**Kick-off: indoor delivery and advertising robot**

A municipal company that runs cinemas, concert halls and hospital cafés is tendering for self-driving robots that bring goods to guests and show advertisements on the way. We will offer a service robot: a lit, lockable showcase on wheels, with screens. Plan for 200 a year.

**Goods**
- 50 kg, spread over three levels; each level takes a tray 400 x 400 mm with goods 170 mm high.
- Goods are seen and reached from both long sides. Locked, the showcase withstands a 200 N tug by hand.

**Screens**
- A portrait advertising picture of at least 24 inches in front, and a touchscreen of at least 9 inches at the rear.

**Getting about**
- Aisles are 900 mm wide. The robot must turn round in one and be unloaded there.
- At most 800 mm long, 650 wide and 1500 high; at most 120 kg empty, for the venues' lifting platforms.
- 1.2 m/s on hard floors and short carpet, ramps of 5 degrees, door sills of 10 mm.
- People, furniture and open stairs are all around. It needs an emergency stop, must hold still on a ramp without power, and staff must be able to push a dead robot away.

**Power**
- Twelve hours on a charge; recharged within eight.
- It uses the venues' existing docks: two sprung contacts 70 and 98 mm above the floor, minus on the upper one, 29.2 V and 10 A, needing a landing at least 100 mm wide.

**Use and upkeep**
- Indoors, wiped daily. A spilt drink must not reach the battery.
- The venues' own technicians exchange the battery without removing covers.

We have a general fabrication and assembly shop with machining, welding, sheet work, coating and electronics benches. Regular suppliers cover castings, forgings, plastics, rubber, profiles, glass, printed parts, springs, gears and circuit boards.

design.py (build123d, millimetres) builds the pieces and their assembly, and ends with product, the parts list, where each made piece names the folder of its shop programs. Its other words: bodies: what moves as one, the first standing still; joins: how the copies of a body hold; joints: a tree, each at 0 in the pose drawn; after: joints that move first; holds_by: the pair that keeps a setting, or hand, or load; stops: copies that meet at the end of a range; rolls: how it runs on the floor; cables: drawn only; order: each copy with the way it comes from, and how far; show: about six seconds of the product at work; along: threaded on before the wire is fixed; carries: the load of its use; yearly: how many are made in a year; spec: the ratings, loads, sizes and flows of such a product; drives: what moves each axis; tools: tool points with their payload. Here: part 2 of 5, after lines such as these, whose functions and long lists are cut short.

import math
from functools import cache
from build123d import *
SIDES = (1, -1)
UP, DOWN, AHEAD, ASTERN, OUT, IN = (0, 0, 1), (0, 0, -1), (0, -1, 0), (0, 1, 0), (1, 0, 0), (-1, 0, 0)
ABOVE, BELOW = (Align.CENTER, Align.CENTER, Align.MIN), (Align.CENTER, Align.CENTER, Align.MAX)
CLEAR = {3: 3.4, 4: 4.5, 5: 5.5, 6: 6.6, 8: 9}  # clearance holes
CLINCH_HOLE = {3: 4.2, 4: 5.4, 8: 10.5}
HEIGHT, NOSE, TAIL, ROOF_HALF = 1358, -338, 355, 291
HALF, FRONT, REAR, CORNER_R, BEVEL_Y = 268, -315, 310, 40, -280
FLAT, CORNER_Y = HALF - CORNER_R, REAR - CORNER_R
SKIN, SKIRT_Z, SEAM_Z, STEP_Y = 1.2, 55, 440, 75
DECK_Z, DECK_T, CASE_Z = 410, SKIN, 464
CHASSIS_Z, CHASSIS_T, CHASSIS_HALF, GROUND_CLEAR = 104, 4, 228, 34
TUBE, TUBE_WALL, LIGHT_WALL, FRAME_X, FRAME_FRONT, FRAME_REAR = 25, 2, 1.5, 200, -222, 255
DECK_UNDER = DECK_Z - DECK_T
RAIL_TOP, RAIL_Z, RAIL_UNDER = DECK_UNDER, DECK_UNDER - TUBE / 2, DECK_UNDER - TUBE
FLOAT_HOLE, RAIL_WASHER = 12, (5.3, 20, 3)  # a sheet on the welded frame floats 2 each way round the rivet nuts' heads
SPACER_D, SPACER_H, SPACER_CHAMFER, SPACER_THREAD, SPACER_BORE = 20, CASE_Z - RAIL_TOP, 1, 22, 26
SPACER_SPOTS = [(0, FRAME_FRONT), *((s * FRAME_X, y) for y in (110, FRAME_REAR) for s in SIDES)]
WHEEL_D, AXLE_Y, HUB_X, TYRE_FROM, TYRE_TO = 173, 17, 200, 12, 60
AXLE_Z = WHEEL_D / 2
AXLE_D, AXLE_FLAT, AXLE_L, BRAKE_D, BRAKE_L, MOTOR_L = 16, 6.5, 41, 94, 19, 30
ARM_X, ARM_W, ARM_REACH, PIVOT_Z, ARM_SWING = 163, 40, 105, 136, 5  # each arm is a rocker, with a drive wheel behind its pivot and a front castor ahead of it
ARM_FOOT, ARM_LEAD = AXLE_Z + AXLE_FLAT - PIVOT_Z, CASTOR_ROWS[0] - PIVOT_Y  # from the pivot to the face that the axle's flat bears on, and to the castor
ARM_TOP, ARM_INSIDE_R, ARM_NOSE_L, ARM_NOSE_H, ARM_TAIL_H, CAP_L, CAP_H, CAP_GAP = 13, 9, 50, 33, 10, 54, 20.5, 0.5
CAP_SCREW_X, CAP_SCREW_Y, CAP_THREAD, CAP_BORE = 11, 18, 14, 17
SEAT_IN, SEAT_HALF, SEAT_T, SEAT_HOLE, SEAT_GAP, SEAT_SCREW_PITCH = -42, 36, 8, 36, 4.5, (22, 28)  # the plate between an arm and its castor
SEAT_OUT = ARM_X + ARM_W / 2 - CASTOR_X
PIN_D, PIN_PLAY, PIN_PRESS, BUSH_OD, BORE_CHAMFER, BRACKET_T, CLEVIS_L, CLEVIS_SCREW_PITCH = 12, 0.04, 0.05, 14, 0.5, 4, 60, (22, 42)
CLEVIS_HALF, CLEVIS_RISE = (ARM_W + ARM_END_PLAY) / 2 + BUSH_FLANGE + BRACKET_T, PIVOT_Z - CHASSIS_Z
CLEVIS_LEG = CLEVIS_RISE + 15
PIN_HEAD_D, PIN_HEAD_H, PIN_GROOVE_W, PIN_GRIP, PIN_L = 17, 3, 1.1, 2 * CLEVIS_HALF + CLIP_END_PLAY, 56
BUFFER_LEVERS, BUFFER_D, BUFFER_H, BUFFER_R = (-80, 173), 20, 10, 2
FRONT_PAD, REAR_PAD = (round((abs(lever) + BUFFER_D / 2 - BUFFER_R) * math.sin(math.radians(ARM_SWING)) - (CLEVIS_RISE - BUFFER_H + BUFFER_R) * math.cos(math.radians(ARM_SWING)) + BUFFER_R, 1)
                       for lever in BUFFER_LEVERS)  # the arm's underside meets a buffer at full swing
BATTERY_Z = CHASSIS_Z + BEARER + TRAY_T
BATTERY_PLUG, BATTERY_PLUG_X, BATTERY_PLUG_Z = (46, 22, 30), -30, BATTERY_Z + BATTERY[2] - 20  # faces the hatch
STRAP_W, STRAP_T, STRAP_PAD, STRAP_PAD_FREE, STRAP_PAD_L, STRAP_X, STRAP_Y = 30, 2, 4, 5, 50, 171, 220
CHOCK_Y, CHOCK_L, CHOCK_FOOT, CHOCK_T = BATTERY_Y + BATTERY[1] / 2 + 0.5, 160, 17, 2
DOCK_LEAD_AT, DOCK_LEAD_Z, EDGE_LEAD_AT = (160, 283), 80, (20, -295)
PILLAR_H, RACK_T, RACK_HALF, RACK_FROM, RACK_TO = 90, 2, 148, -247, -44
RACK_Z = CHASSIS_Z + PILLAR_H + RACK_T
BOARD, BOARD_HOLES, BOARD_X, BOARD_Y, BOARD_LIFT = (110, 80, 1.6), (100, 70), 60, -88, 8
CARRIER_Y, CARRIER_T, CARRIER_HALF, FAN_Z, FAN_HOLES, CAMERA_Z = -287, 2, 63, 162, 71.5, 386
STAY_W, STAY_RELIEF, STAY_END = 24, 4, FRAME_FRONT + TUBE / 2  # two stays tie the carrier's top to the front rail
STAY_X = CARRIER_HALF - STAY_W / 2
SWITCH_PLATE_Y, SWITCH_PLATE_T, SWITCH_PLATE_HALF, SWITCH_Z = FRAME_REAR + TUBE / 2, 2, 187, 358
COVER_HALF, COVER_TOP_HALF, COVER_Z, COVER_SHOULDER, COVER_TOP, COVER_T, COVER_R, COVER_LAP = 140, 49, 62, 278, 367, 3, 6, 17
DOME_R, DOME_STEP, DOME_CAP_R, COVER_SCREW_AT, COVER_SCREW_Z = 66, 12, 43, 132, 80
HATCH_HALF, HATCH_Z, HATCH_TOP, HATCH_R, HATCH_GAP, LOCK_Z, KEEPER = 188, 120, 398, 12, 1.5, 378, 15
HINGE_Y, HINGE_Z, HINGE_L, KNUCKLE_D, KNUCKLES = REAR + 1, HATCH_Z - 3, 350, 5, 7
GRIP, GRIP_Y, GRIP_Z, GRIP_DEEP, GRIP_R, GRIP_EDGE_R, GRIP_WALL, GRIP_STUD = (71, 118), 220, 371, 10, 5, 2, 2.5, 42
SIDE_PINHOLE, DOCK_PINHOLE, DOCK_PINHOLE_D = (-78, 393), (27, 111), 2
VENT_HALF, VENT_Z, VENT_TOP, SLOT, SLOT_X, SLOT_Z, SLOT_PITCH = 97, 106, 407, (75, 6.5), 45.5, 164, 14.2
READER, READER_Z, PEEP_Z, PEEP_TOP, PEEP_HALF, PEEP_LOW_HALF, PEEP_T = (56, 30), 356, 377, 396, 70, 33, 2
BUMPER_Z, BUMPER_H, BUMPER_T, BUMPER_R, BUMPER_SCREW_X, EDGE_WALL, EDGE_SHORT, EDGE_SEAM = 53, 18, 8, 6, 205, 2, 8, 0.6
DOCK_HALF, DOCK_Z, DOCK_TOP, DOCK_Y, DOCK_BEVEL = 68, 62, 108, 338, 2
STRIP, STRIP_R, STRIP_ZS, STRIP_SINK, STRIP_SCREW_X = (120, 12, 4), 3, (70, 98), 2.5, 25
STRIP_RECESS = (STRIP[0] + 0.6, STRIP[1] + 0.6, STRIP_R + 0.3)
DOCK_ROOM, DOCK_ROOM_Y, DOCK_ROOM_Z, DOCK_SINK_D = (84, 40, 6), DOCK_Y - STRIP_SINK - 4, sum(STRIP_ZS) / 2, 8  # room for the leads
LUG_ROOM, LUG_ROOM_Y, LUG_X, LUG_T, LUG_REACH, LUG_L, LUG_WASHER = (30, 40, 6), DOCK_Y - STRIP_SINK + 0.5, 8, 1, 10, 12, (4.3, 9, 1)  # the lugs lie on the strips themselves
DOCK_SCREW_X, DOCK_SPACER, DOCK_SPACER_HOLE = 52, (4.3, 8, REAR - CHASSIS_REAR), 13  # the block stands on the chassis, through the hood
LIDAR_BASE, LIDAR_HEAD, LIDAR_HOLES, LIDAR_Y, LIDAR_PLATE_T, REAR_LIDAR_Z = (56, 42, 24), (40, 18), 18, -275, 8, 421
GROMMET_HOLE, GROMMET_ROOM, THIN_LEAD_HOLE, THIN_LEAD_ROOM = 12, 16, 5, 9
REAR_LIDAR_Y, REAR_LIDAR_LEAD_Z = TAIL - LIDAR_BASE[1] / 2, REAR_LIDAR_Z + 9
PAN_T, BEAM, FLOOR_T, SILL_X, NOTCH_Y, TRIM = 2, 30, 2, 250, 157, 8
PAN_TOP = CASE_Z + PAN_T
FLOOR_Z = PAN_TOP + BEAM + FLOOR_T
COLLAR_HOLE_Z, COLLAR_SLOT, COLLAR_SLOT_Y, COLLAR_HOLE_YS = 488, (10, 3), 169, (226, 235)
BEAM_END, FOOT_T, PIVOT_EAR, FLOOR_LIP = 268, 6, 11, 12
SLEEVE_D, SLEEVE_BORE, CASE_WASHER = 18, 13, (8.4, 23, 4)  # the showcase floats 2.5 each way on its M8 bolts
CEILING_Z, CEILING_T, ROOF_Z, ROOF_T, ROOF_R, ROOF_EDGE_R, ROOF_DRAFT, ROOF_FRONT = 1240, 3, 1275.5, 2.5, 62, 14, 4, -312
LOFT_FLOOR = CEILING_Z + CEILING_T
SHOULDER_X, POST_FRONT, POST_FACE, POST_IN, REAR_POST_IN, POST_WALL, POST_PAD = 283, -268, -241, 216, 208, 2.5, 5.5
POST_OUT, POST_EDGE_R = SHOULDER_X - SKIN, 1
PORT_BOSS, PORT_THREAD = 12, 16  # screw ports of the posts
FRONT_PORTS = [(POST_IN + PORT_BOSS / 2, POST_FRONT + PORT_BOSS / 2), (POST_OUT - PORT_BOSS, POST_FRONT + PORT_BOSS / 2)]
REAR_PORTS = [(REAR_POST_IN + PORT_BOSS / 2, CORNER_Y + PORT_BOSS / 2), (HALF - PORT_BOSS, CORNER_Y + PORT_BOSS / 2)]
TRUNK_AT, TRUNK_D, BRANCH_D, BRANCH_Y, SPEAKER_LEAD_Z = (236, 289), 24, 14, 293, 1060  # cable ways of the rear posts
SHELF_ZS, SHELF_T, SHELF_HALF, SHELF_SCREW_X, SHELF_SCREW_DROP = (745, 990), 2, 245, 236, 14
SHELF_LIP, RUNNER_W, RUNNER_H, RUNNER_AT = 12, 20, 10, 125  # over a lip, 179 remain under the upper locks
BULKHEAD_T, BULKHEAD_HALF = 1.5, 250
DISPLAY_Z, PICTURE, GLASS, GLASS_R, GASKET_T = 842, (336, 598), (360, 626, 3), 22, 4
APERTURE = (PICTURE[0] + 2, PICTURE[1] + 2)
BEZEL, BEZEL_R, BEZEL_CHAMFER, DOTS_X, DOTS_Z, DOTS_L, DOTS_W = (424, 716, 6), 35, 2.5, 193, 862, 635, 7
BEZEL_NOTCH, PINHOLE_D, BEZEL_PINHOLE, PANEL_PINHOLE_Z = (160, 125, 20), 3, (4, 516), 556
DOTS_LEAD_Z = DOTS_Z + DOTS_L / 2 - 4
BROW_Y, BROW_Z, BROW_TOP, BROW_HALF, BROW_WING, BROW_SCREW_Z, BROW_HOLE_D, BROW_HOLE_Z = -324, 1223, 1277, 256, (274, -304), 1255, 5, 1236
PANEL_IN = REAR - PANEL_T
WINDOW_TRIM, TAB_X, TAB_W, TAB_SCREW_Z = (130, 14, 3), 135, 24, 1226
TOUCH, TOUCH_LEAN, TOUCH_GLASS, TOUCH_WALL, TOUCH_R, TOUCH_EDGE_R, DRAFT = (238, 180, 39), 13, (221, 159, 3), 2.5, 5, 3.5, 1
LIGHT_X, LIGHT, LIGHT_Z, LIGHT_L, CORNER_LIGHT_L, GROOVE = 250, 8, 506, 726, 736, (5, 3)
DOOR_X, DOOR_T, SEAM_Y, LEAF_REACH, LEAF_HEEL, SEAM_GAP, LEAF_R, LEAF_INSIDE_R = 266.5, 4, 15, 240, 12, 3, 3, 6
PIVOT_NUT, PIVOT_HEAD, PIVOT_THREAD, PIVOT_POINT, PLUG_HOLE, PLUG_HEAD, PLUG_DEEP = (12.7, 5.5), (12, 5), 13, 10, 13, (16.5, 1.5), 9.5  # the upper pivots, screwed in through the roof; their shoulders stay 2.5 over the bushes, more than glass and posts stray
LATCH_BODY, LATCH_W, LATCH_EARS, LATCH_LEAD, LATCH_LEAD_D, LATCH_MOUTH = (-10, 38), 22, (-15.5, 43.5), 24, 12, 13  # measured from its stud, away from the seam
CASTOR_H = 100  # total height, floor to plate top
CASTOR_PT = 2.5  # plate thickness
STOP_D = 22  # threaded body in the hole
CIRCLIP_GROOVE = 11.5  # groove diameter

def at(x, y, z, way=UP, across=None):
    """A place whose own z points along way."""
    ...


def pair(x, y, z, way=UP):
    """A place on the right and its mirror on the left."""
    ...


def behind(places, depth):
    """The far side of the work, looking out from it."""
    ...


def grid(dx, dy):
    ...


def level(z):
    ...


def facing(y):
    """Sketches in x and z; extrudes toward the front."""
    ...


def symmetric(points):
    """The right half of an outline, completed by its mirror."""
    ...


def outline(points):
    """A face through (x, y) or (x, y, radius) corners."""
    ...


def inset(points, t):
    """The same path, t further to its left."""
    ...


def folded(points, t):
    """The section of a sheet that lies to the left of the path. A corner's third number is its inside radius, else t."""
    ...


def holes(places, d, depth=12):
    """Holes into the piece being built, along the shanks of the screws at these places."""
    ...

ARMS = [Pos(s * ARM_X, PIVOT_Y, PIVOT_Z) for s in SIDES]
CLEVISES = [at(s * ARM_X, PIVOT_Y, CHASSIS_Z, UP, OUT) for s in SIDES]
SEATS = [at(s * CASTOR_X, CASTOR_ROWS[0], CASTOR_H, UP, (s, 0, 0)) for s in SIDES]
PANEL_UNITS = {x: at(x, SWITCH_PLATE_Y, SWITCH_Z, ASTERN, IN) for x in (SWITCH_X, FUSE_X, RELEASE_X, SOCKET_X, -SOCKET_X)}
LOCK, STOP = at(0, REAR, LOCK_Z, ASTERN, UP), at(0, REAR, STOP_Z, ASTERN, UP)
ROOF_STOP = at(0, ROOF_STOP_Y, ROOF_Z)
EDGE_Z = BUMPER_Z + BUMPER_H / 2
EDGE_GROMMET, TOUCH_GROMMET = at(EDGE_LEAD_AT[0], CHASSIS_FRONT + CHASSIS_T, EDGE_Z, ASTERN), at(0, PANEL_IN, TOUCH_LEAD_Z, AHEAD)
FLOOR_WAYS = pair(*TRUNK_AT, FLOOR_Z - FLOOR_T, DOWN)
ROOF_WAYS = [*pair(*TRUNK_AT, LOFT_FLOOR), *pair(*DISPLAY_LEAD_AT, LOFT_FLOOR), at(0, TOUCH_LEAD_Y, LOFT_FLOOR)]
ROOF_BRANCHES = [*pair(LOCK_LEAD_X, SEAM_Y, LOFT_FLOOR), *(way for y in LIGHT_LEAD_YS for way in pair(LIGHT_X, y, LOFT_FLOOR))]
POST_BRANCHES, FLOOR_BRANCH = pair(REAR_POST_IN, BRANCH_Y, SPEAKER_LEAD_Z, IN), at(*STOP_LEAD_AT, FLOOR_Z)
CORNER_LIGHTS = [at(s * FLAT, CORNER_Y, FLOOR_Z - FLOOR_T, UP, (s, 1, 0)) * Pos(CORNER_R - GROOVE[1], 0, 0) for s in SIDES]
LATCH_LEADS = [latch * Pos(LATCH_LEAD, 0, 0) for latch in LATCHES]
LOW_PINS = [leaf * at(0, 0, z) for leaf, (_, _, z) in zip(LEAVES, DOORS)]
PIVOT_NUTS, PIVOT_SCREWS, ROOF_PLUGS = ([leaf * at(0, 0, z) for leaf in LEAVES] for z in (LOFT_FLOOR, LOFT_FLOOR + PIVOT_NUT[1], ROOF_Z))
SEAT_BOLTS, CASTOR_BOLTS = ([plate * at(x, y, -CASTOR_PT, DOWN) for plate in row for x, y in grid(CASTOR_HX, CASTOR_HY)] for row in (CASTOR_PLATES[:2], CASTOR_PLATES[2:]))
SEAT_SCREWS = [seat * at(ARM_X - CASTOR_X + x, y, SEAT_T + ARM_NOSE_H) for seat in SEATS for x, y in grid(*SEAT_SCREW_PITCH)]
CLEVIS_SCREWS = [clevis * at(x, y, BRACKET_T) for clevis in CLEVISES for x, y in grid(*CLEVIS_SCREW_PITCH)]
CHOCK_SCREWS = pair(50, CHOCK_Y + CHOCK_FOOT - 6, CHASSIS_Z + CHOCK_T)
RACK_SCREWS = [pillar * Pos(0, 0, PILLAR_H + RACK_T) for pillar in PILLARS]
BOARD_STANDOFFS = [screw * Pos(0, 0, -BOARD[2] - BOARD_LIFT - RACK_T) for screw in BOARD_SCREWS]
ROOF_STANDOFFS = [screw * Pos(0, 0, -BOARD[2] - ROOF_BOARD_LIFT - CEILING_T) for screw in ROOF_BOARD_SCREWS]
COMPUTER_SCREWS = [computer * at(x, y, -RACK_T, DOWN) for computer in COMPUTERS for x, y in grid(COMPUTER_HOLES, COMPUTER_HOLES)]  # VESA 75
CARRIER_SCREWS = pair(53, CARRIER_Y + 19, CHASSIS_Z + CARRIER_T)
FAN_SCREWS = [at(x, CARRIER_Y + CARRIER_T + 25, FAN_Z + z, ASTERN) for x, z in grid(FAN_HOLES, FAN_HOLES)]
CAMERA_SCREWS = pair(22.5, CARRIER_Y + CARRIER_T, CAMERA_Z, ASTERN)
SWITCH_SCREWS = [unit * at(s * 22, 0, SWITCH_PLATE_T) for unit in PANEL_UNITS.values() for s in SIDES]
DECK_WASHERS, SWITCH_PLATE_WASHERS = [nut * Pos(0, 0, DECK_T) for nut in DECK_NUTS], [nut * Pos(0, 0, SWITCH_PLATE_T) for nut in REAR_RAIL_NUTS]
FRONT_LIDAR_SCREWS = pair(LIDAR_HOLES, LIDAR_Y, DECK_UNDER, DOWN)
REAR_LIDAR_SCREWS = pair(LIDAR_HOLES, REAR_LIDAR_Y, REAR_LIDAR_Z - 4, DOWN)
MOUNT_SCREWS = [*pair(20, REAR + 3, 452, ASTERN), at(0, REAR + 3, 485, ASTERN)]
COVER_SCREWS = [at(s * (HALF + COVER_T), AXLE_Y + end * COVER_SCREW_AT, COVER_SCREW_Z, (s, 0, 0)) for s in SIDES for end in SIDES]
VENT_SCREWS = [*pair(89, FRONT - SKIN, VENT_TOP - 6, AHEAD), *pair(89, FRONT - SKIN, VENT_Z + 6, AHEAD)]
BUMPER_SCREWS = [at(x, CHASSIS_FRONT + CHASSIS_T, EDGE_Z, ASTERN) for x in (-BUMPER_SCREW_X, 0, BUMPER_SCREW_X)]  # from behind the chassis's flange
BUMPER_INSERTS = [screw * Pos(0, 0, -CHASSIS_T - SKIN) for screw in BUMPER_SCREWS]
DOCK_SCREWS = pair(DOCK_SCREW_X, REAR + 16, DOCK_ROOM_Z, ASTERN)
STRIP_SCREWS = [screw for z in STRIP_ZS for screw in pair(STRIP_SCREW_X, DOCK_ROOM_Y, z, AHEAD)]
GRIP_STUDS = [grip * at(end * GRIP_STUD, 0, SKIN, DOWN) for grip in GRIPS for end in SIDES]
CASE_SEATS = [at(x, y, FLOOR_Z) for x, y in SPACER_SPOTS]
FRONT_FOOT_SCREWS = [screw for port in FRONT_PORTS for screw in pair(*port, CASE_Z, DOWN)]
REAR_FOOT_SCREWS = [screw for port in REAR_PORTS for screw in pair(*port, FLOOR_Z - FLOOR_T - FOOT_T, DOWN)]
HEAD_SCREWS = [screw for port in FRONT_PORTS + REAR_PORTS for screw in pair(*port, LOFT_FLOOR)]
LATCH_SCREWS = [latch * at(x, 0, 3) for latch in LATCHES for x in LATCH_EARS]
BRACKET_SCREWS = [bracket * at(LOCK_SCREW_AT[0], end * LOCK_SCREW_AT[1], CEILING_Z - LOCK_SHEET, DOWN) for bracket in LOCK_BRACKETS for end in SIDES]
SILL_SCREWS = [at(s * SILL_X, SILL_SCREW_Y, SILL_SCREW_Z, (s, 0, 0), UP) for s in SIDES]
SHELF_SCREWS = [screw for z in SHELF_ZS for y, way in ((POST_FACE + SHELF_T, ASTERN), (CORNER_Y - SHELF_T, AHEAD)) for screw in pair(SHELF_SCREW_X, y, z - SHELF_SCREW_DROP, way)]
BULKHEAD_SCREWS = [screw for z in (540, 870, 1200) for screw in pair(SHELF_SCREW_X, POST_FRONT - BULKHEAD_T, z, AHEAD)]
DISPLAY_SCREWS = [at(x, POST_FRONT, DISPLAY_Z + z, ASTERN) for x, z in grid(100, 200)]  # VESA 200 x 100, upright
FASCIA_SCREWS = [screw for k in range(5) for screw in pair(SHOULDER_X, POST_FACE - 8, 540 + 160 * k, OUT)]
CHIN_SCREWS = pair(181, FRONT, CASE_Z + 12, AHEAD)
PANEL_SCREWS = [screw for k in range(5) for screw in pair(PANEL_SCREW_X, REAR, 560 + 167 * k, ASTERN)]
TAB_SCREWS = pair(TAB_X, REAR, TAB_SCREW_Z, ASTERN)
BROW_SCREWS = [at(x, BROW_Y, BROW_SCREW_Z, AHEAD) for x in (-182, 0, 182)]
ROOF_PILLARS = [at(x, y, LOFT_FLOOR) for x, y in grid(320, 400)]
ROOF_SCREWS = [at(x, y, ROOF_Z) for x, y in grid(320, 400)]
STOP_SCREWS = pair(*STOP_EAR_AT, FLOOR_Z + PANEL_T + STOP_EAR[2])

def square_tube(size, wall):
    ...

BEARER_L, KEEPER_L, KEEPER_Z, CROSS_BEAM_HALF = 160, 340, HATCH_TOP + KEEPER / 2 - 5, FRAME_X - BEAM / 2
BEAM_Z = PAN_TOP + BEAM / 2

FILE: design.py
def make_strap_pad():
    with BuildPart() as pad:  # drawn free: the strap squeezes it by a fifth; the pack slides out under the felt, so the strap stays on
        Box(STRAP_PAD_L, STRAP_W - 4, STRAP_PAD_FREE, align=BELOW)
    return pad.part


def make_battery_chock():
    with BuildPart() as chock:  # stops the battery toward the hatch
        with BuildSketch(Plane.YZ):
            add(folded([(CHOCK_Y, BATTERY_Z + 15), (CHOCK_Y, CHASSIS_Z), (CHOCK_Y + CHOCK_FOOT, CHASSIS_Z)], CHOCK_T))
        extrude(amount=CHOCK_L / 2, both=True)
        holes(CHOCK_SCREWS, CLEAR[4])
    return chock.part


# ---------------------------------------------------------------- suspension
ARM_FROM, ARM_TO, ARM_SOLE = ARM_LEAD - ARM_NOSE_L / 2, BUFFER_LEVERS[1] + BUFFER_D / 2 + 2, CASTOR_H + SEAT_T - PIVOT_Z
ARM_THROAT, HEAD_FROM, HEAD_TO = ARM_FROM + ARM_NOSE_L, ARM_REACH - CAP_L / 2, ARM_REACH + CAP_L / 2
ARM_PROFILE = [(ARM_FROM, ARM_SOLE, 2), (ARM_THROAT, ARM_SOLE, 2), (ARM_THROAT, FRONT_PAD, ARM_INSIDE_R), (HEAD_FROM, FRONT_PAD, ARM_INSIDE_R), (HEAD_FROM, ARM_FOOT, 2), (HEAD_TO, ARM_FOOT, 2),
               (HEAD_TO, REAR_PAD, ARM_INSIDE_R), (ARM_TO, REAR_PAD, 1), (ARM_TO, REAR_PAD + ARM_TAIL_H, 3), (0, ARM_TOP, 60), (ARM_THROAT + 5, ARM_SOLE + ARM_NOSE_H, 60), (ARM_FROM, ARM_SOLE + ARM_NOSE_H, 2)]
ARM_TAPS = [at(x, ARM_REACH + y, ARM_FOOT, DOWN) for x, y in grid(2 * CAP_SCREW_X, 2 * CAP_SCREW_Y)]
ARM_HOLES = [ARMS[0].inverse() * screw for screw in SEAT_SCREWS[:4]]


def make_swing_arm():
    with BuildPart() as arm:  # lies over the chassis, and reaches down through it to the axle
        with BuildSketch(Plane.YZ):
            add(outline(ARM_PROFILE))
            Circle(BUSH_OD / 2, mode=Mode.SUBTRACT)  # H7 for the bushes
        extrude(amount=ARM_W / 2, both=True)
        chamfer([edge for edge in arm.edges().filter_by(GeomType.CIRCLE) if abs(edge.radius - BUSH_OD / 2) < 0.01], BORE_CHAMFER)
        holes(ARM_HOLES, CLEAR[6], ARM_NOSE_H)
        holes(ARM_TAPS, 6, CAP_THREAD)
        holes(ARM_TAPS, 5, CAP_BORE)
    return arm.part


SEAT_TAPS = {d: [SEATS[0].inverse() * screw for screw in screws] for d, screws in ((8, behind(SEAT_BOLTS[:4], CASTOR_PT + SEAT_T)), (6, [screw * Pos(0, 0, -ARM_NOSE_H) for screw in SEAT_SCREWS[:4]]))}


def make_castor_seat():
    half = [(SEAT_IN, SEAT_HALF, 6), (-SEAT_IN, SEAT_HALF, 6), (SEAT_OUT, ARM_NOSE_L / 2, 4)]
    with BuildPart() as seat:
        with BuildSketch():
            add(outline([*((x, -y, r) for x, y, r in half), *reversed(half)]))
            Circle(SEAT_HOLE / 2, mode=Mode.SUBTRACT)
        extrude(amount=SEAT_T)
        for d, taps in SEAT_TAPS.items():
            holes(taps, d, SEAT_T)
    return seat.part


CAP_TOP = AXLE_FLAT - CAP_GAP
CAP_PROFILE = [(-CAP_L / 2, CAP_TOP - CAP_H, 2), (CAP_L / 2, CAP_TOP - CAP_H, 2), (CAP_L / 2, CAP_TOP, 1), (AXLE_D / 2, CAP_TOP, 1),
               (AXLE_D / 2, -AXLE_D / 2, AXLE_D / 2), (-AXLE_D / 2, -AXLE_D / 2, AXLE_D / 2), (-AXLE_D / 2, CAP_TOP, 1), (-CAP_L / 2, CAP_TOP, 1)]
CAP_HOLES = [at(x, y, CAP_TOP) for x, y in grid(2 * CAP_SCREW_X, 2 * CAP_SCREW_Y)]


def make_axle_cap():
    with BuildPart() as cap:  # stands CAP_GAP off the arm, so that its screws squeeze the axle onto its flat
        with BuildSketch(Plane.YZ):
            add(outline(CAP_PROFILE))
        extrude(amount=ARM_W / 2, both=True)
        holes(CAP_HOLES, CLEAR[6], CAP_H)
    return cap.part


CLEVIS_HOLES = [CLEVISES[0].inverse() * screw for screw in CLEVIS_SCREWS[:4]]


def make_clevis():
    with BuildPart() as clevis:  # of flat bar
        with BuildSketch(Plane.XZ):
            add(folded(symmetric([(-CLEVIS_HALF, CLEVIS_LEG), (-CLEVIS_HALF, 0)]), BRACKET_T))
        extrude(amount=CLEVIS_L / 2, both=True)
        holes([at(CLEVIS_HALF, 0, CLEVIS_RISE, OUT)], PIN_D, 2 * CLEVIS_HALF)  # reamed in line
        holes(CLEVIS_HOLES, CLEAR[6])
    return clevis.part


def make_arm_pin():
    r, neck = (PIN_D - PIN_PLAY) / 2, (PIN_D + PIN_PRESS) / 2
    with BuildPart() as pin:  # its neck is tight in the clevis, so that the arm turns on its bushes
        with BuildSketch(Plane.XZ):
            add(outline([(0, PIN_HEAD_H), (PIN_HEAD_D / 2, PIN_HEAD_H), (PIN_HEAD_D / 2, 0), (neck, 0), (neck, -BRACKET_T), (r, -BRACKET_T - 1), (r, -PIN_GRIP), (CIRCLIP_GROOVE / 2, -PIN_GRIP), (CIRCLIP_GROOVE / 2, -PIN_GRIP - PIN_GROOVE_W),
                         (r, -PIN_GRIP - PIN_GROOVE_W), (r, 1 - PIN_L), (r - 1, -PIN_L), (0, -PIN_L)]))
        revolve(axis=Axis.Z)
    return pin.part


# ---------------------------------------------------------------- carriers of the electrics
def make_rack():
    with BuildPart() as rack:
        with BuildSketch(facing(RACK_TO)):
            add(folded(symmetric([(RACK_HALF, RACK_Z - 12), (RACK_HALF, RACK_Z)]), RACK_T))
        extrude(amount=RACK_TO - RACK_FROM)
        holes(RACK_SCREWS, CLEAR[4])
        holes(COMPUTER_SCREWS, CLEAR[4])
        holes(behind(BOARD_STANDOFFS, 0), CLINCH_HOLE[3])
    return rack.part


def make_fan_carrier():
    inside, root = CARRIER_HALF - STAY_W, RAIL_UNDER - 4 * CARRIER_T
    with BuildPart() as carrier:
        with BuildSketch(Plane.YZ):
            add(folded([(STAY_END, RAIL_UNDER), (CARRIER_Y, RAIL_UNDER), (CARRIER_Y, CHASSIS_Z), (CARRIER_Y + 30, CHASSIS_Z)], CARRIER_T))
        extrude(amount=CARRIER_HALF, both=True)
        with Locations((0, CARRIER_Y, root)):
            Box(2 * inside, STAY_END - CARRIER_Y, RAIL_UNDER - root, align=(Align.CENTER, Align.MIN, Align.MIN), mode=Mode.SUBTRACT)
        with BuildSketch(facing(CARRIER_Y + CARRIER_T)):  # the camera's tongue stays upright between the stays
            add(outline(symmetric([(inside - STAY_RELIEF, root), (inside - STAY_RELIEF, CAMERA_Z + 14, 5)])))
        extrude(amount=CARRIER_T)
        with BuildSketch(level(RAIL_UNDER)):  # the stays' forks slide past the rivet nuts' heads, and are clamped with the camera set square behind its window
            with Locations(*[(s * STAY_X, STAY_END) for s in SIDES]):
                SlotCenterToCenter(2 * (STAY_END - FRAME_FRONT), FLOAT_HOLE, rotation=90)
        extrude(amount=-CARRIER_T, mode=Mode.SUBTRACT)
        with BuildSketch(facing(CARRIER_Y + CARRIER_T)):
            with Locations(*[(s * (inside - STAY_RELIEF / 2), root) for s in SIDES]):
                Circle(STAY_RELIEF / 2)
            with Locations((0, FAN_Z)):
                Circle(38)
            with Locations((0, 290)):
                RectangleRounded(80, 130, 12)
        extrude(amount=CARRIER_T, mode=Mode.SUBTRACT)
        holes(FAN_SCREWS, CLINCH_HOLE[4], 30)
        holes(CAMERA_SCREWS, CLEAR[3])
        holes(CARRIER_SCREWS, CLEAR[4])
    return carrier.part


def make_switch_plate():
    half, low, high, left, right = SWITCH_PLATE_HALF, SWITCH_Z - 22, RAIL_Z + 12, BATTERY_PLUG_X - 28, BATTERY_PLUG_X + 28
    with BuildPart() as plate:  # the battery's leads pass through its notch
        with BuildSketch(facing(SWITCH_PLATE_Y + SWITCH_PLATE_T)):
            add(outline([(-half, low, 5), (left, low, 3), (left, SWITCH_Z + 16, 6), (right, SWITCH_Z + 16, 6), (right, low, 3), (half, low, 5), (half, high, 5), (-half, high, 5)]))
            with Locations(*[(x, SWITCH_Z) for x in PANEL_UNITS]):
                Circle(14, mode=Mode.SUBTRACT)
        extrude(amount=SWITCH_PLATE_T)
        holes(SWITCH_PLATE_WASHERS, FLOAT_HOLE)
        holes(SWITCH_SCREWS, CLEAR[4])
    return plate.part


def bare_board():
    with BuildPart() as board:
        with BuildSketch():
            Rectangle(*BOARD[:2])
            with Locations(*grid(*BOARD_HOLES)):
                Circle(1.6, mode=Mode.SUBTRACT)
        extrude(amount=BOARD[2])
    return board.part


def make_power_board():
    return bare_board()


def make_control_board():
    return bare_board()


def make_roof_board():
    return bare_board()


# ---------------------------------------------------------------- the hood and its covers
FRONT_PLAN = symmetric([(-HALF, AXLE_Y), (-HALF, BEVEL_Y, 2), (-FLAT, FRONT, 2)])


def rear_plan(y):
    return symmetric([(HALF, y), (HALF, REAR, CORNER_R - SKIN)])


def cover_outline(less, low, r):
    """The wheel cover's outline about the axle, less a margin."""
    ease = less * math.tan(math.radians(22.5))
    return outline(symmetric([(COVER_HALF - less, low - AXLE_Z), (COVER_HALF - less, COVER_SHOULDER - ease - AXLE_Z, r), (COVER_TOP_HALF - ease, COVER_TOP - less - AXLE_Z, r)]))


WHEEL_PLANE = Plane((0, AXLE_Y, AXLE_Z), x_dir=ASTERN, z_dir=OUT)


def make_front_shell():
    with BuildPart() as shell:
        with BuildSketch(level(SKIRT_Z)):
            add(folded(FRONT_PLAN, SKIN))
        extrude(amount=DECK_Z - SKIRT_Z)
        with BuildSketch(WHEEL_PLANE):
            add(cover_outline(COVER_LAP, 0, 8))
        extrude(amount=HALF, both=True, mode=Mode.SUBTRACT)
        with BuildSketch(facing(FRONT + SKIN)):  # behind the vent panel
            with Locations((0, SLOT_Z)):
                RectangleRounded(170, 86, 6)
            with Locations((0, (READER_Z + PEEP_TOP) / 2 - 7)):
                RectangleRounded(2 * PEEP_HALF + 14, 66, 3)
        extrude(amount=SKIN, mode=Mode.SUBTRACT)
        holes(COVER_SCREWS[1::2], CLINCH_HOLE[4])
        holes(VENT_SCREWS, CLINCH_HOLE[3])
        holes(pair(HALF, *SIDE_PINHOLE, OUT), PINHOLE_D)
        holes(BUMPER_SCREWS, CLEAR[4], 30)
        holes([EDGE_GROMMET], THIN_LEAD_ROOM)
    return shell.part

def make_rear_shell():
    with BuildPart() as shell:
        with BuildSketch(level(SKIRT_Z)):
            add(folded(rear_plan(AXLE_Y), SKIN))
        extrude(amount=SEAM_Z - SKIRT_Z)
        with BuildSketch(WHEEL_PLANE):
            add(cover_outline(COVER_LAP, 0, 8))
            with Locations((STEP_Y - AXLE_Y, DECK_Z - AXLE_Z)):  # the lidar slot begins here
                Rectangle(100, 100, align=(Align.MAX, Align.MIN))
            with Locations((GRIP_Y - AXLE_Y, GRIP_Z - AXLE_Z)):
                RectangleRounded(*GRIP, GRIP_R)
        extrude(amount=HALF, both=True, mode=Mode.SUBTRACT)
        with BuildSketch(facing(REAR)):
            add(outline(symmetric([(HATCH_HALF + HATCH_GAP, HINGE_Z - 3, 3), (HATCH_HALF + HATCH_GAP, HATCH_TOP + HATCH_GAP, HATCH_R + HATCH_GAP)])))
            with Locations((0, DOCK_ROOM_Z)):  # charging leads
                RectangleRounded(LUG_ROOM[0], 26, LUG_ROOM[2])
            with Locations((0, REAR_LIDAR_LEAD_Z)):
                Circle(GROMMET_HOLE / 2)
            with Locations(DOCK_PINHOLE):
                Circle(DOCK_PINHOLE_D / 2)
        extrude(amount=SKIN, mode=Mode.SUBTRACT)
        holes(COVER_SCREWS[::2], CLINCH_HOLE[4])
        holes(behind(GRIP_STUDS, 0), 3)
        holes(DOCK_SCREWS, DOCK_SPACER_HOLE, 25)
    return shell.part


def make_deck():
    inner, edge = inset(FRONT_PLAN, SKIN), STEP_Y - 2 * DECK_T - 1
    with BuildPart() as deck:
        with BuildSketch(level(DECK_UNDER)):
            add(outline([(inner[0][0], edge), *((*p, 2) for p in inner[1:-1]), (inner[-1][0], edge)]))
            with Locations(SPACER_SPOTS[0]):
                Circle(SPACER_D / 2 + 6, mode=Mode.SUBTRACT)
            with Locations((0, LIDAR_Y)):
                Circle(GROMMET_HOLE / 2, mode=Mode.SUBTRACT)
        extrude(amount=DECK_T)
        with BuildSketch(Plane.YZ):  # the back wall of the lidar slot
            add(folded([(edge, DECK_UNDER), (STEP_Y, DECK_UNDER), (STEP_Y, CASE_Z - 1.5)], DECK_T))
        extrude(amount=HALF - SKIN - 0.8, both=True)
        holes(DECK_WASHERS, FLOAT_HOLE)
        holes(FRONT_LIDAR_SCREWS, CLEAR[3])
    return deck.part


def make_keeper():
    with BuildPart() as keeper:  # the hatch shuts on its rear face, the lock's cam bears on its front
        with BuildSketch(Plane.YZ):
            add(square_tube(KEEPER, LIGHT_WALL))
        extrude(amount=KEEPER_L / 2, both=True)
    return keeper.part


def make_hatch():
    with BuildPart() as hatch:
        with BuildSketch(facing(REAR)):
            add(outline(symmetric([(HATCH_HALF, HATCH_Z, 3), (HATCH_HALF, HATCH_TOP, HATCH_R)])))
        extrude(amount=SKIN)
        with BuildSketch(Plane(LOCK)):  # 19.2 with flats 16.2 apart, for a 19 mm cam lock
            Circle(9.6)
            Rectangle(20, 16.2, mode=Mode.INTERSECT)
        extrude(amount=-SKIN, mode=Mode.SUBTRACT)
    return hatch.part


def make_vent_panel():
    with BuildPart() as panel:
        with BuildSketch(facing(FRONT)):
            add(outline(symmetric([(VENT_HALF, VENT_Z, 3), (VENT_HALF, VENT_TOP, 3)])))
            with Locations((0, SLOT_Z)):
                with GridLocations(2 * SLOT_X, SLOT_PITCH, 2, 6):
                    RectangleRounded(*SLOT, 1.5, mode=Mode.SUBTRACT)
            add(outline(symmetric([(PEEP_LOW_HALF, PEEP_Z, 8), (PEEP_HALF - 14, PEEP_TOP - 5, 8), (PEEP_HALF, PEEP_TOP - 3, 1), (PEEP_HALF, PEEP_TOP, 1)])), mode=Mode.SUBTRACT)
            with Locations((0, READER_Z)):
                RectangleRounded(READER[0] - 5, READER[1] - 5, 1, mode=Mode.SUBTRACT)
        extrude(amount=SKIN)
        holes(VENT_SCREWS, CLEAR[3])
    return panel.part


def make_camera_window():
    with BuildPart() as window:
        with BuildSketch(facing(FRONT + PEEP_T)):
            with Locations((0, (PEEP_Z + PEEP_TOP) / 2)):
                RectangleRounded(2 * PEEP_HALF + 8, PEEP_TOP - PEEP_Z + 8, 3)
        extrude(amount=PEEP_T)
    return window.part


DOME_H = ROOF_HALF - HALF
DOME = [(0, DOME_H), (DOME_CAP_R - 1, DOME_H, 4), (DOME_CAP_R + 3, DOME_STEP, 2), (DOME_R - 5, DOME_STEP - 1, 2), (DOME_R, COVER_T, 3), (COVER_TOP, COVER_T)]
COVER_HOLES = [at(end * COVER_SCREW_AT, COVER_SCREW_Z - AXLE_Z, COVER_T) for end in SIDES]


def make_wheel_cover():
    with BuildPart() as cover:
        with BuildSketch(Plane.XZ):
            add(folded(DOME[::-1], COVER_T))
        revolve(axis=Axis.Z)
        with BuildSketch():
            add(cover_outline(0, COVER_Z, COVER_R))
        extrude(amount=DOME_H, mode=Mode.INTERSECT)
        holes(COVER_HOLES, CLEAR[4])
    return cover.part


HOOK_L, HOOK_PROFILE = 72, [(-11, 0), (-11, -4), (6, -4), (6, -2.4), (4, -SKIN - 0.4), (-1, -SKIN - 0.4), (-1, 0)]


def make_cover_hook():
    with BuildPart() as hook:  # reaches up behind the edge of the shell's opening
        with BuildSketch(Plane.YZ):
            add(outline(HOOK_PROFILE))
        extrude(amount=HOOK_L / 2, both=True)
    return hook.part


def grip_hollow():
    with BuildPart() as hollow:
        with BuildSketch():
            RectangleRounded(*GRIP, GRIP_R)
        extrude(amount=-GRIP_DEEP, taper=3 * DRAFT)
        fillet(hollow.edges().group_by(Axis.Z)[0], GRIP_EDGE_R)
    return hollow.part


def make_grip_pocket():
    with BuildPart() as pocket:
        with BuildSketch():
            RectangleRounded(2 * GRIP_STUD + 11, GRIP[1] + 12, 4)
        extrude(amount=-GRIP_WALL)
        with BuildSketch():
            RectangleRounded(GRIP[0] + 2 * GRIP_WALL, GRIP[1] + 2 * GRIP_WALL, GRIP_R + GRIP_WALL)
        extrude(amount=-GRIP_DEEP - GRIP_WALL, taper=3 * DRAFT)
        fillet(pocket.edges().group_by(Axis.Z)[0], GRIP_EDGE_R + GRIP_WALL)
        fillet(pocket.faces().filter_by(Plane.XY).sort_by(Axis.Z)[1].inner_wires()[0].edges(), 1)
        add(grip_hollow(), mode=Mode.SUBTRACT)
        holes(pair(GRIP_STUD, 0, 0), CLEAR[3], GRIP_WALL)
    return pocket.part


BUMPER_PATH = symmetric([(HALF + 0.5, BEVEL_Y), (FLAT + 2, FRONT, BUMPER_R)])
BUMPER_LEAD = [at(EDGE_LEAD_AT[0], FRONT, EDGE_Z, ASTERN)]


def make_bumper():
    with BuildPart() as bumper:  # carries the safety edge round both corners
        with BuildSketch(level(BUMPER_Z)):
            add(folded(BUMPER_PATH, BUMPER_T))
        extrude(amount=BUMPER_H)
        holes(BUMPER_INSERTS, 5)  # for M4 heat-set inserts
        holes(BUMPER_LEAD, THIN_LEAD_ROOM)
    return bumper.part


def make_dock_block():
    with BuildPart() as block:
        with BuildSketch(Plane.YZ):
            add(outline([(REAR, DOCK_Z), (DOCK_Y, DOCK_Z), (DOCK_Y, DOCK_TOP - DOCK_BEVEL), (DOCK_Y - DOCK_BEVEL, DOCK_TOP), (REAR, DOCK_TOP)]))
        extrude(amount=DOCK_HALF, both=True)
        with BuildSketch(facing(DOCK_Y)):
            with Locations(*[(0, z) for z in STRIP_ZS]):
                RectangleRounded(*STRIP_RECESS)
        extrude(amount=STRIP_SINK, mode=Mode.SUBTRACT)
        with BuildSketch(facing(DOCK_ROOM_Y)):
            with Locations((0, DOCK_ROOM_Z)):
                RectangleRounded(*DOCK_ROOM)
        extrude(amount=DOCK_Y - REAR, mode=Mode.SUBTRACT)
        with BuildSketch(facing(LUG_ROOM_Y)):
            with Locations((0, DOCK_ROOM_Z)):
                RectangleRounded(*LUG_ROOM)
        extrude(amount=DOCK_Y - REAR, mode=Mode.SUBTRACT)
        holes(STRIP_SCREWS, CLEAR[4])
        holes(DOCK_SCREWS, CLEAR[4], 20)
        holes(behind(DOCK_SCREWS, 0), DOCK_SINK_D, 20)
    return block.part


STRIP_TAPS = [*pair(STRIP_SCREW_X, 0, STRIP[2]), at(LUG_X, 0, STRIP[2])]


def make_charging_strip():
    with BuildPart() as strip:
        with BuildSketch():
            RectangleRounded(*STRIP[:2], STRIP_R)
        extrude(amount=STRIP[2])
        holes(STRIP_TAPS, 4)
    return strip.part


def make_lidar_plate():
    with BuildPart() as plate:
        with BuildSketch():
            RectangleRounded(LIDAR_BASE[0] + 8, LIDAR_BASE[1] + 8, 6)
            Circle(GROMMET_ROOM / 2, mode=Mode.SUBTRACT)
        extrude(amount=LIDAR_PLATE_T)
        holes(pair(LIDAR_HOLES, 0, LIDAR_PLATE_T), CLEAR[3])
    return plate.part


def make_lidar_mount():
    half, low, visor = LIDAR_BASE[0] / 2 + 3.5, REAR_LIDAR_Z - 4, REAR_LIDAR_Z + LIDAR_BASE[2] + LIDAR_HEAD[1] + 1
    with BuildPart() as mount:
        with BuildSketch(level(low)):
            add(outline(symmetric([(half, REAR), (half, TAIL, 8)])))
        extrude(amount=visor + 12 - low)
        fillet(mount.edges().group_by(Axis.Z)[-1].filter_by(lambda edge: edge.center().Y > REAR + 1), 2)
        with Locations((0, REAR + 3, REAR_LIDAR_Z)):
            Box(80, 80, visor - REAR_LIDAR_Z, align=(Align.CENTER, Align.MIN, Align.MIN), mode=Mode.SUBTRACT)
        with Locations(*[(s * (half - 1.5), REAR, REAR_LIDAR_Z) for s in SIDES]):  # cheeks that carry a knock to the screws
            Box(3, TAIL - REAR - 8, LIDAR_BASE[2], align=(Align.CENTER, Align.MIN, Align.MIN))
        with BuildSketch(facing(REAR + 3)):  # the tab for the upper screw
            add(outline(symmetric([(8, visor), (8, MOUNT_SCREWS[2].position.Z + 7, 7)])))
        extrude(amount=3)
        holes(MOUNT_SCREWS, CLEAR[4])
        holes(REAR_LIDAR_SCREWS, CLEAR[3])
        holes([at(0, REAR + 3, REAR_LIDAR_LEAD_Z, ASTERN)], GROMMET_ROOM)
    return mount.part


# ---------------------------------------------------------------- showcase
FASCIA_PLAN = symmetric([(-SHOULDER_X, POST_FACE - 2), (-SHOULDER_X, -273), (-262, -281), (-FLAT, FRONT)])
PAN_LEADS = pair(*TRUNK_AT, CASE_Z, DOWN)


def make_pan():
    inner, ear = inset(FASCIA_PLAN, SKIN), SEAM_Y - LEAF_REACH + 14
    with BuildPart() as pan:  # closed over battery and switches, so that a spill runs off at its sides
        with BuildSketch(level(CASE_Z)):
            add(outline(symmetric([(FLAT + 3.5, FRONT + 6), (-inner[2][0] - 1, inner[2][1]), (POST_OUT, inner[1][1] + 0.5, 2), (POST_OUT, ear, 6), (SILL_X - 7, ear, 2), (SILL_X - 7, NOTCH_Y - 4, 2),
                                   (HALF - SKIN, NOTCH_Y - 4), (HALF - SKIN, REAR - SKIN, CORNER_R - SKIN)])))
        extrude(amount=PAN_T)
        with BuildSketch(facing(NOTCH_Y - 8)):  # the sills behind the doors
            add(folded(symmetric([(-SILL_X, PAN_TOP + BEAM - 0.5), (-SILL_X, CASE_Z)]), PAN_T))
        extrude(amount=NOTCH_Y - 8 - ear - 4)
        with BuildSketch(Plane.YZ):
            add(folded([(FRONT + SKIN, CASE_Z + 22), (FRONT + SKIN, CASE_Z), (FRONT + 10, CASE_Z)], PAN_T))
        extrude(amount=FLAT - 10, both=True)
        holes(CASE_SEATS, SLEEVE_BORE, 40)
        holes(FRONT_FOOT_SCREWS, CLEAR[6])
        holes(LOW_PINS[:2], CLEAR[8])
        holes(PAN_LEADS, TRUNK_D)
        holes(behind(REAR_FOOT_SCREWS, 0), 12, BEAM)  # for the screws and their key
        holes(CHIN_SCREWS, CLINCH_HOLE[4])
        holes(LATCH_SCREWS[:8], CLINCH_HOLE[4])
        holes(LATCH_LEADS[:4], LATCH_LEAD_D)
        holes(SILL_SCREWS, CLEAR[4])
    return pan.part


def make_collar():
    with BuildPart() as collar:
        with BuildSketch(level(SEAM_Z + 1.5)):
            add(folded(rear_plan(STEP_Y), SKIN))
        extrude(amount=PAN_TOP + BEAM - SEAM_Z - 1.5)
        with Locations((0, NOTCH_Y, PAN_TOP)):  # the rear leaves reach down here
            Box(600, 100, 50, align=(Align.CENTER, Align.MAX, Align.MIN), mode=Mode.SUBTRACT)
        with Locations((0, SEAM_Y + LEAF_REACH, PAN_TOP + BEAM)):  # the feet reach through to the doors' pivots
            Box(600, 2 * PIVOT_EAR + 1, FOOT_T + 0.5, align=BELOW, mode=Mode.SUBTRACT)
        with BuildSketch(Plane.YZ):
            with Locations((COLLAR_SLOT_Y, COLLAR_HOLE_Z)):
                SlotOverall(*COLLAR_SLOT)
            with Locations(*[(y, COLLAR_HOLE_Z) for y in COLLAR_HOLE_YS]):
                Circle(PINHOLE_D / 2)
        extrude(amount=HALF, both=True, mode=Mode.SUBTRACT)
        holes(MOUNT_SCREWS, CLINCH_HOLE[4])
    return collar.part


BEAM_SLEEVES = [Pos(-FRAME_X, 0, 0) * seat for seat in CASE_SEATS[1::2]]


def make_beam():
    with BuildPart() as beam:
        with BuildSketch(Plane.XZ):
            with Locations((0, BEAM_Z)):
                add(square_tube(BEAM, TUBE_WALL))
        extrude(amount=BEAM_END, both=True)
        holes(BEAM_SLEEVES, SLEEVE_D, 40)
    return beam.part


def make_cross_beam():
    with BuildPart() as beam:
        with BuildSketch(Plane.YZ):
            with Locations((FRAME_FRONT, BEAM_Z)):
                add(square_tube(BEAM, TUBE_WALL))
        extrude(amount=CROSS_BEAM_HALF, both=True)
        holes(CASE_SEATS[:1], SLEEVE_D, 40)
    return beam.part


BEAM_IN, BEAM_OUT = FRAME_X - BEAM / 2, FRAME_X + BEAM / 2
FRONT_PIVOT_Y, REAR_PIVOT_Y = SEAM_Y - LEAF_REACH, SEAM_Y + LEAF_REACH


def foot_holes(ports, pivot_y):
    """For the post's screws, and the thread of a door's pin."""
    return [at(*port, FOOT_T / 2) for port in ports], [at(DOOR_X, pivot_y, FOOT_T / 2)]


def post_foot(points, screws, pin):
    """A plate welded round a beam's end, so that post and door stand stiff. It is turned over for the left side."""
    with BuildPart() as foot:
        with BuildSketch():
            add(outline(points))
        extrude(amount=FOOT_T / 2, both=True)
        holes(screws, CLEAR[6])
        holes(pin, 6)
    return foot.part


def make_front_foot():
    ear = FRONT_PIVOT_Y + PIVOT_EAR
    return post_foot([(BEAM_IN, -BEAM_END), (BEAM_IN, -288, 3), (240, -288, 3), (POST_OUT - 1, -269, 3), (POST_OUT - 1, ear, 6), (BEAM_OUT, ear), (BEAM_OUT, -BEAM_END)], *foot_holes(FRONT_PORTS, FRONT_PIVOT_Y))


def make_rear_foot():
    tip, near, far = HALF + TRIM - 2, REAR_PIVOT_Y - PIVOT_EAR, REAR_PIVOT_Y + PIVOT_EAR
    return post_foot([(BEAM_IN, BEAM_END), (BEAM_OUT, BEAM_END), (BEAM_OUT, 234), (260, near, 6), (tip, near, 6), (tip, far, 6), (264, far, 2), (264, 283, 3), (250, 283, 3), (245, 274, 4), (221, 274, 6), (221, 306, 3), (BEAM_IN, 306, 3)],
                     *foot_holes(REAR_PORTS, REAR_PIVOT_Y))


def make_floor():
    under, lip = FLOOR_Z - FLOOR_T, POST_FRONT + 0.5
    with BuildPart() as floor:  # its rim shows as a trim round the rear corners
        with BuildSketch(level(under)):
            add(outline(symmetric([(POST_IN - 1, lip + 6), (POST_IN - 1, POST_FACE + 11, 2), (SILL_X + 2, POST_FACE + 11, 2), (SILL_X + 2, NOTCH_Y, 2),
                                   (HALF + TRIM, NOTCH_Y, 4), (HALF + TRIM, REAR + TRIM - 2, CORNER_R + TRIM - 2), (FLAT - 4, REAR + TRIM - 2, 2), (FLAT - 4, REAR, 2)])))
        extrude(amount=FLOOR_T)
        with BuildSketch(Plane.YZ):  # keeps a spill from running under the bulkhead
            add(folded([(lip, FLOOR_Z + FLOOR_LIP), (lip, under), (lip + 10, under)], FLOOR_T))
        extrude(amount=POST_IN - 1, both=True)
        holes(CASE_SEATS, SLEEVE_BORE)
        holes(REAR_FOOT_SCREWS, CLEAR[6])
        holes(LOW_PINS[2:], CLEAR[6])
        holes(FLOOR_WAYS, TRUNK_D)
        holes([FLOOR_BRANCH], BRANCH_D)
        holes(STOP_SCREWS, CLINCH_HOLE[4])
        holes([light * Pos(GROOVE[1] / 2, 0, FLOOR_T) for light in CORNER_LIGHTS], 7)  # the strips reach through, so that no bare lead does
    return floor.part


def make_tray_runner():
    with BuildPart() as runner:  # lifts the lowest tray over the case bolts' heads; its ends are that tray's lips
        with BuildSketch(Plane.XZ):
            add(outline(symmetric([(SHELF_HALF, 0), (SHELF_HALF, RUNNER_H + SHELF_LIP, 3), (SHELF_HALF - SHELF_LIP, RUNNER_H + SHELF_LIP, 3), (SHELF_HALF - SHELF_LIP, RUNNER_H, 3)])))
        extrude(amount=RUNNER_W / 2, both=True)
    return runner.part


def front_post_section():
    w, d, middle = POST_OUT - POST_IN, POST_FACE - POST_FRONT, ((POST_OUT + POST_IN) / 2, (POST_FACE + POST_FRONT) / 2)
    with BuildSketch() as void:
        with Locations(middle):
            Rectangle(w - 2 * POST_WALL, d - 2 * POST_WALL)
        with Locations(*FRONT_PORTS, (POST_OUT - PORT_BOSS / 2, FRONT_PORTS[1][1])):
            Rectangle(PORT_BOSS, PORT_BOSS, mode=Mode.SUBTRACT)
        with Locations((SHELF_SCREW_X - 2, POST_FRONT), (SHELF_SCREW_X - 2, POST_FACE)):  # thick walls for the screws
            Rectangle(16, 2 * POST_PAD, mode=Mode.SUBTRACT)
        with Locations((POST_OUT, middle[1])):
            Rectangle(2 * POST_PAD, d, mode=Mode.SUBTRACT)
        fillet(void.vertices(), 1)
    with BuildSketch() as section:
        with Locations(middle):
            RectangleRounded(w, d, POST_EDGE_R)
        add(void.sketch, mode=Mode.SUBTRACT)
        with Locations(*FRONT_PORTS):
            Circle(2.5, mode=Mode.SUBTRACT)
    return section.sketch


def rear_post_section():
    left, low, high = REAR_POST_IN + POST_WALL, CORNER_Y + POST_WALL, PANEL_IN - POST_PAD
    with BuildSketch() as void:
        with Locations((FLAT, CORNER_Y)):
            Circle(CORNER_R - POST_PAD + 0.5)
        with Locations((left, low)):
            Rectangle(HALF - left, high - low, align=(Align.MIN, Align.MIN), mode=Mode.INTERSECT)
            Rectangle(FLAT - left, high - low, align=(Align.MIN, Align.MIN))
        with Locations(*REAR_PORTS, (HALF - PORT_BOSS / 2, REAR_PORTS[1][1])):
            Rectangle(PORT_BOSS, PORT_BOSS, mode=Mode.SUBTRACT)
        with Locations((SHELF_SCREW_X, CORNER_Y)):  # a thick wall for the shelves' screws
            Rectangle(12, 2 * POST_PAD, mode=Mode.SUBTRACT)
        fillet(void.vertices(), 1)
    with BuildSketch() as section:
        with Locations((FLAT, CORNER_Y)):
            Circle(CORNER_R)
            Rectangle(CORNER_R, CORNER_R, align=(Align.MIN, Align.MIN), mode=Mode.INTERSECT)
            Rectangle(FLAT - REAR_POST_IN, PANEL_IN - CORNER_Y, align=(Align.MAX, Align.MIN))  # the rear panel lies flush on this leg
        fillet(section.vertices().sort_by(Axis.X)[-1], POST_EDGE_R)
        with Locations(Location((FLAT, CORNER_Y), 45) * Pos(CORNER_R, 0)):  # groove for the corner light
            Rectangle(2 * GROOVE[1], GROOVE[0], mode=Mode.SUBTRACT)
        add(void.sketch, mode=Mode.SUBTRACT)
        with Locations(*REAR_PORTS):
            Circle(2.5, mode=Mode.SUBTRACT)
    return section.sketch


def port_mouths(side, ports, foot):
    return [at(side * x, y, z, way) for x, y in ports for z, way in ((foot, DOWN), (CEILING_Z, UP))]


def on_side(side, places):
    return [place for place in places if place.position.X * side > 0]


def front_post_holes(side):
    """Its M6 ports and its M4 screws."""
    return port_mouths(side, FRONT_PORTS, PAN_TOP + FOOT_T), on_side(side, [screw for screw in SHELF_SCREWS if screw.position.Y < 0] + BULKHEAD_SCREWS + FASCIA_SCREWS)


def rear_post_holes(side):
    """Its M6 ports, its M4 screws and its cable ways."""
    return port_mouths(side, REAR_PORTS, FLOOR_Z), on_side(side, [screw for screw in SHELF_SCREWS if screw.position.Y > 0] + PANEL_SCREWS), on_side(side, POST_BRANCHES)


def post(side, section, foot, ports, screws, ways=()):
    with BuildPart() as bar:
        with BuildSketch(level(foot)):
            add(section)
        extrude(amount=CEILING_Z - foot)
        if side < 0:
            mirror(about=Plane.YZ, mode=Mode.REPLACE)
        holes(ports, 6, PORT_THREAD)
        holes(screws, 4, 10)
        if ways:
            holes(ways, BRANCH_D, 5)
    return bar.part


def front_post(side):
    return post(side, front_post_section(), PAN_TOP + FOOT_T, *front_post_holes(side))


def rear_post(side):
    return post(side, rear_post_section(), FLOOR_Z, *rear_post_holes(side))


def make_right_front_post():
    return front_post(1)


def make_left_front_post():
    return front_post(-1)


def make_right_rear_post():
    return rear_post(1)


def make_left_rear_post():
    return rear_post(-1)


def make_shelf():
    with BuildPart() as shelf:
        with BuildSketch(Plane.YZ):
            add(folded([(CORNER_Y, -22), (CORNER_Y, 0), (POST_FACE, 0), (POST_FACE, -22)], SHELF_T))
        extrude(amount=SHELF_HALF, both=True)
        with Locations(*[(s * SHELF_HALF, (CORNER_Y + POST_FACE) / 2, 0) for s in SIDES]):
            Box(12, CORNER_Y - POST_FACE - 32, 10, mode=Mode.SUBTRACT)
        with BuildSketch(facing(CORNER_Y - 19)):
            add(folded(symmetric([(-SHELF_HALF, SHELF_LIP), (-SHELF_HALF, -SHELF_T)]), SHELF_T))  # lips that keep the trays in
        extrude(amount=CORNER_Y - POST_FACE - 38)
        holes([Pos(0, 0, -SHELF_ZS[0]) * screw for screw in SHELF_SCREWS[:4]], CLEAR[4])
    return shelf.part


def make_bulkhead():
    with BuildPart() as bulkhead:  # carries the display and braces the front posts
        with BuildSketch(facing(POST_FRONT)):
            add(outline(symmetric([(BULKHEAD_HALF, FLOOR_Z + 1, 3), (BULKHEAD_HALF, CEILING_Z - 1, 3)])))
            with Locations((0, CEILING_Z - 45), (0, FLOOR_Z + 45)):  # air for the display
                with GridLocations(70, 12, 5, 3):
                    SlotOverall(55, 5, mode=Mode.SUBTRACT)
        extrude(amount=BULKHEAD_T)
        holes(BULKHEAD_SCREWS + DISPLAY_SCREWS, CLEAR[4])
    return bulkhead.part


def make_fascia():
    with BuildPart() as fascia:
        with BuildSketch(level(CASE_Z)):
            add(folded(FASCIA_PLAN, SKIN))
        extrude(amount=CEILING_Z - 0.5 - CASE_Z)
        with BuildSketch(facing(FRONT + SKIN)):
            with Locations((0, DISPLAY_Z)):
                RectangleRounded(*APERTURE, 1)
            with Locations(*[(s * DOTS_X, DOTS_LEAD_Z) for s in SIDES]):  # leads of the light strips
                Circle(2.5)
        extrude(amount=SKIN, mode=Mode.SUBTRACT)
        holes(FASCIA_SCREWS + CHIN_SCREWS, CLEAR[4])
    return fascia.part


BEZEL_PINHOLES = pair(BEZEL_PINHOLE[0], BEZEL_PINHOLE[1] - DISPLAY_Z, BEZEL[2])


def make_bezel():
    half, high, (mouth, throat, deep) = BEZEL[0] / 2, BEZEL[1] / 2, BEZEL_NOTCH
    with BuildPart() as bezel:
        with BuildSketch():
            add(outline(symmetric([(throat, deep - high, 20), (mouth, -high, 8), (half, -high, BEZEL_R), (half, high, BEZEL_R)])))
            RectangleRounded(GLASS[0] + 3, GLASS[1] + 3, GLASS_R + 1.5, mode=Mode.SUBTRACT)
        extrude(amount=BEZEL[2])
        chamfer(bezel.edges().group_by(Axis.Z)[-1], BEZEL_CHAMFER)
        with BuildSketch():
            with Locations(*[(s * DOTS_X, DOTS_Z - DISPLAY_Z) for s in SIDES]):
                SlotOverall(DOTS_L + 8, DOTS_W, rotation=90)
        extrude(amount=BEZEL[2], mode=Mode.SUBTRACT)
        holes(BEZEL_PINHOLES, PINHOLE_D)
    return bezel.part


def make_gasket():
    with BuildPart() as gasket:  # drawn free: the display squeezes it by 30%
        with BuildSketch():
            RectangleRounded(PICTURE[0] + 20, PICTURE[1] + 22, 3)
            RectangleRounded(*APERTURE, 1, mode=Mode.SUBTRACT)
        extrude(amount=GASKET_T)
    return gasket.part


ROOF_Y, ROOF_PLAN = (PANEL_IN - 0.5 + ROOF_FRONT) / 2, (2 * ROOF_HALF, PANEL_IN - 0.5 - ROOF_FRONT)
ROOF_GAP = 0.5  # under the trimmed skirt
ROOF_H = ROOF_Z - LOFT_FLOOR - ROOF_GAP


def make_roof_plate():
    face = BROW_Y + SKIN
    with BuildPart() as plate:
        with BuildSketch(level(CEILING_Z)):
            with Locations((0, ROOF_Y)):
                RectangleRounded(*ROOF_PLAN, ROOF_R)
            with Locations(*[(s * TAB_X, PANEL_IN) for s in SIDES]):  # reliefs beside the tabs
                Rectangle(TAB_W + 2 * CEILING_T, 20, mode=Mode.SUBTRACT)
        extrude(amount=CEILING_T)
        with BuildSketch(Plane.YZ):  # the tongue that carries the brow
            add(folded([(face, BROW_SCREW_Z + 12), (face, CEILING_Z), (ROOF_FRONT + 5, CEILING_Z)], CEILING_T))
        extrude(amount=200, both=True)
        with BuildSketch(*[Plane.YZ.offset(s * TAB_X) for s in SIDES]):  # the tabs that hold the top of the rear panel
            add(folded([(PANEL_IN, TAB_SCREW_Z - 8), (PANEL_IN, LOFT_FLOOR), (PANEL_IN - 12, LOFT_FLOOR)], CEILING_T))
        extrude(amount=TAB_W / 2, both=True)
        holes(HEAD_SCREWS, CLEAR[6])
        holes(PIVOT_NUTS, CLINCH_HOLE[8])
        holes(ROOF_PILLARS, CLEAR[4])
        holes(BROW_SCREWS + TAB_SCREWS + BRACKET_SCREWS, CLINCH_HOLE[4], 6)
        holes(behind(ROOF_STANDOFFS, 0), CLINCH_HOLE[3])
        holes(ROOF_WAYS, TRUNK_D)
        holes(ROOF_BRANCHES, BRANCH_D)
    return plate.part


def roof_form(less):
    """The roof's outside, less a wall."""
    lean = ROOF_H * math.tan(math.radians(ROOF_DRAFT))
    with BuildPart() as form:
        for z, margin in ((0, less), (ROOF_H - less, less + lean * (1 - less / ROOF_H))):
            with BuildSketch(level(z)):
                RectangleRounded(ROOF_PLAN[0] - 2 * margin, ROOF_PLAN[1] - 2 * margin, ROOF_R - margin)
        loft(ruled=True)
        fillet(form.edges().group_by(Axis.Z)[-1], ROOF_EDGE_R - less)
    return form.part


ROOF_PLACE = Pos(0, ROOF_Y, ROOF_Z - ROOF_H)


def make_roof():
    with BuildPart() as roof:
        add(roof_form(0))
        add(roof_form(ROOF_T), mode=Mode.SUBTRACT)
        holes([ROOF_PLACE.inverse() * screw for screw in ROOF_SCREWS], CLEAR[4])
        holes([ROOF_PLACE.inverse() * plug for plug in ROOF_PLUGS], PLUG_HOLE, 2 * ROOF_T)
        holes([ROOF_PLACE.inverse() * ROOF_STOP], STOP_D + 0.3, 2 * ROOF_T)
    return roof.part

def make_brow():
    wing = Vector(BROW_WING[0] - BROW_HALF, BROW_WING[1] - BROW_Y)
    with BuildPart() as brow:  # stands behind the safety edge, so that a wall meets the edge first
        with BuildSketch(Plane.YZ):
            add(folded([(BROW_WING[1], BROW_TOP), (BROW_Y, BROW_TOP), (BROW_Y, BROW_Z), (FRONT - 1, BROW_Z)], SKIN))
        extrude(amount=BROW_HALF - 3, both=True)
        with BuildSketch(level(BROW_Z + 3)):
            add(folded(symmetric([(-BROW_WING[0], BROW_WING[1]), (-BROW_HALF, BROW_Y)]), SKIN))
        extrude(amount=BROW_TOP - BROW_Z - 6)
        with BuildSketch(level(BROW_TOP - SKIN)):  # the top widens to cover the wings
            add(outline(symmetric([(BROW_HALF - 3, BROW_Y + 4), (BROW_WING[0] - 1, BROW_WING[1], 2)])))
        extrude(amount=SKIN)
        holes(BROW_SCREWS, CLEAR[4])
        holes(pair(BROW_HALF + wing.X / 2, BROW_Y + wing.Y / 2, BROW_HOLE_Z, (wing.Y, -wing.X, 0)), BROW_HOLE_D, 2 * SKIN)
    return brow.part


def grille():
    """Holes in rings, as offsets from the middle of a speaker."""
    return [(0, 0)] + [(7 * k * math.cos(math.pi * n / 3 / k), 7 * k * math.sin(math.pi * n / 3 / k)) for k in (1, 2, 3) for n in range(6 * k)]
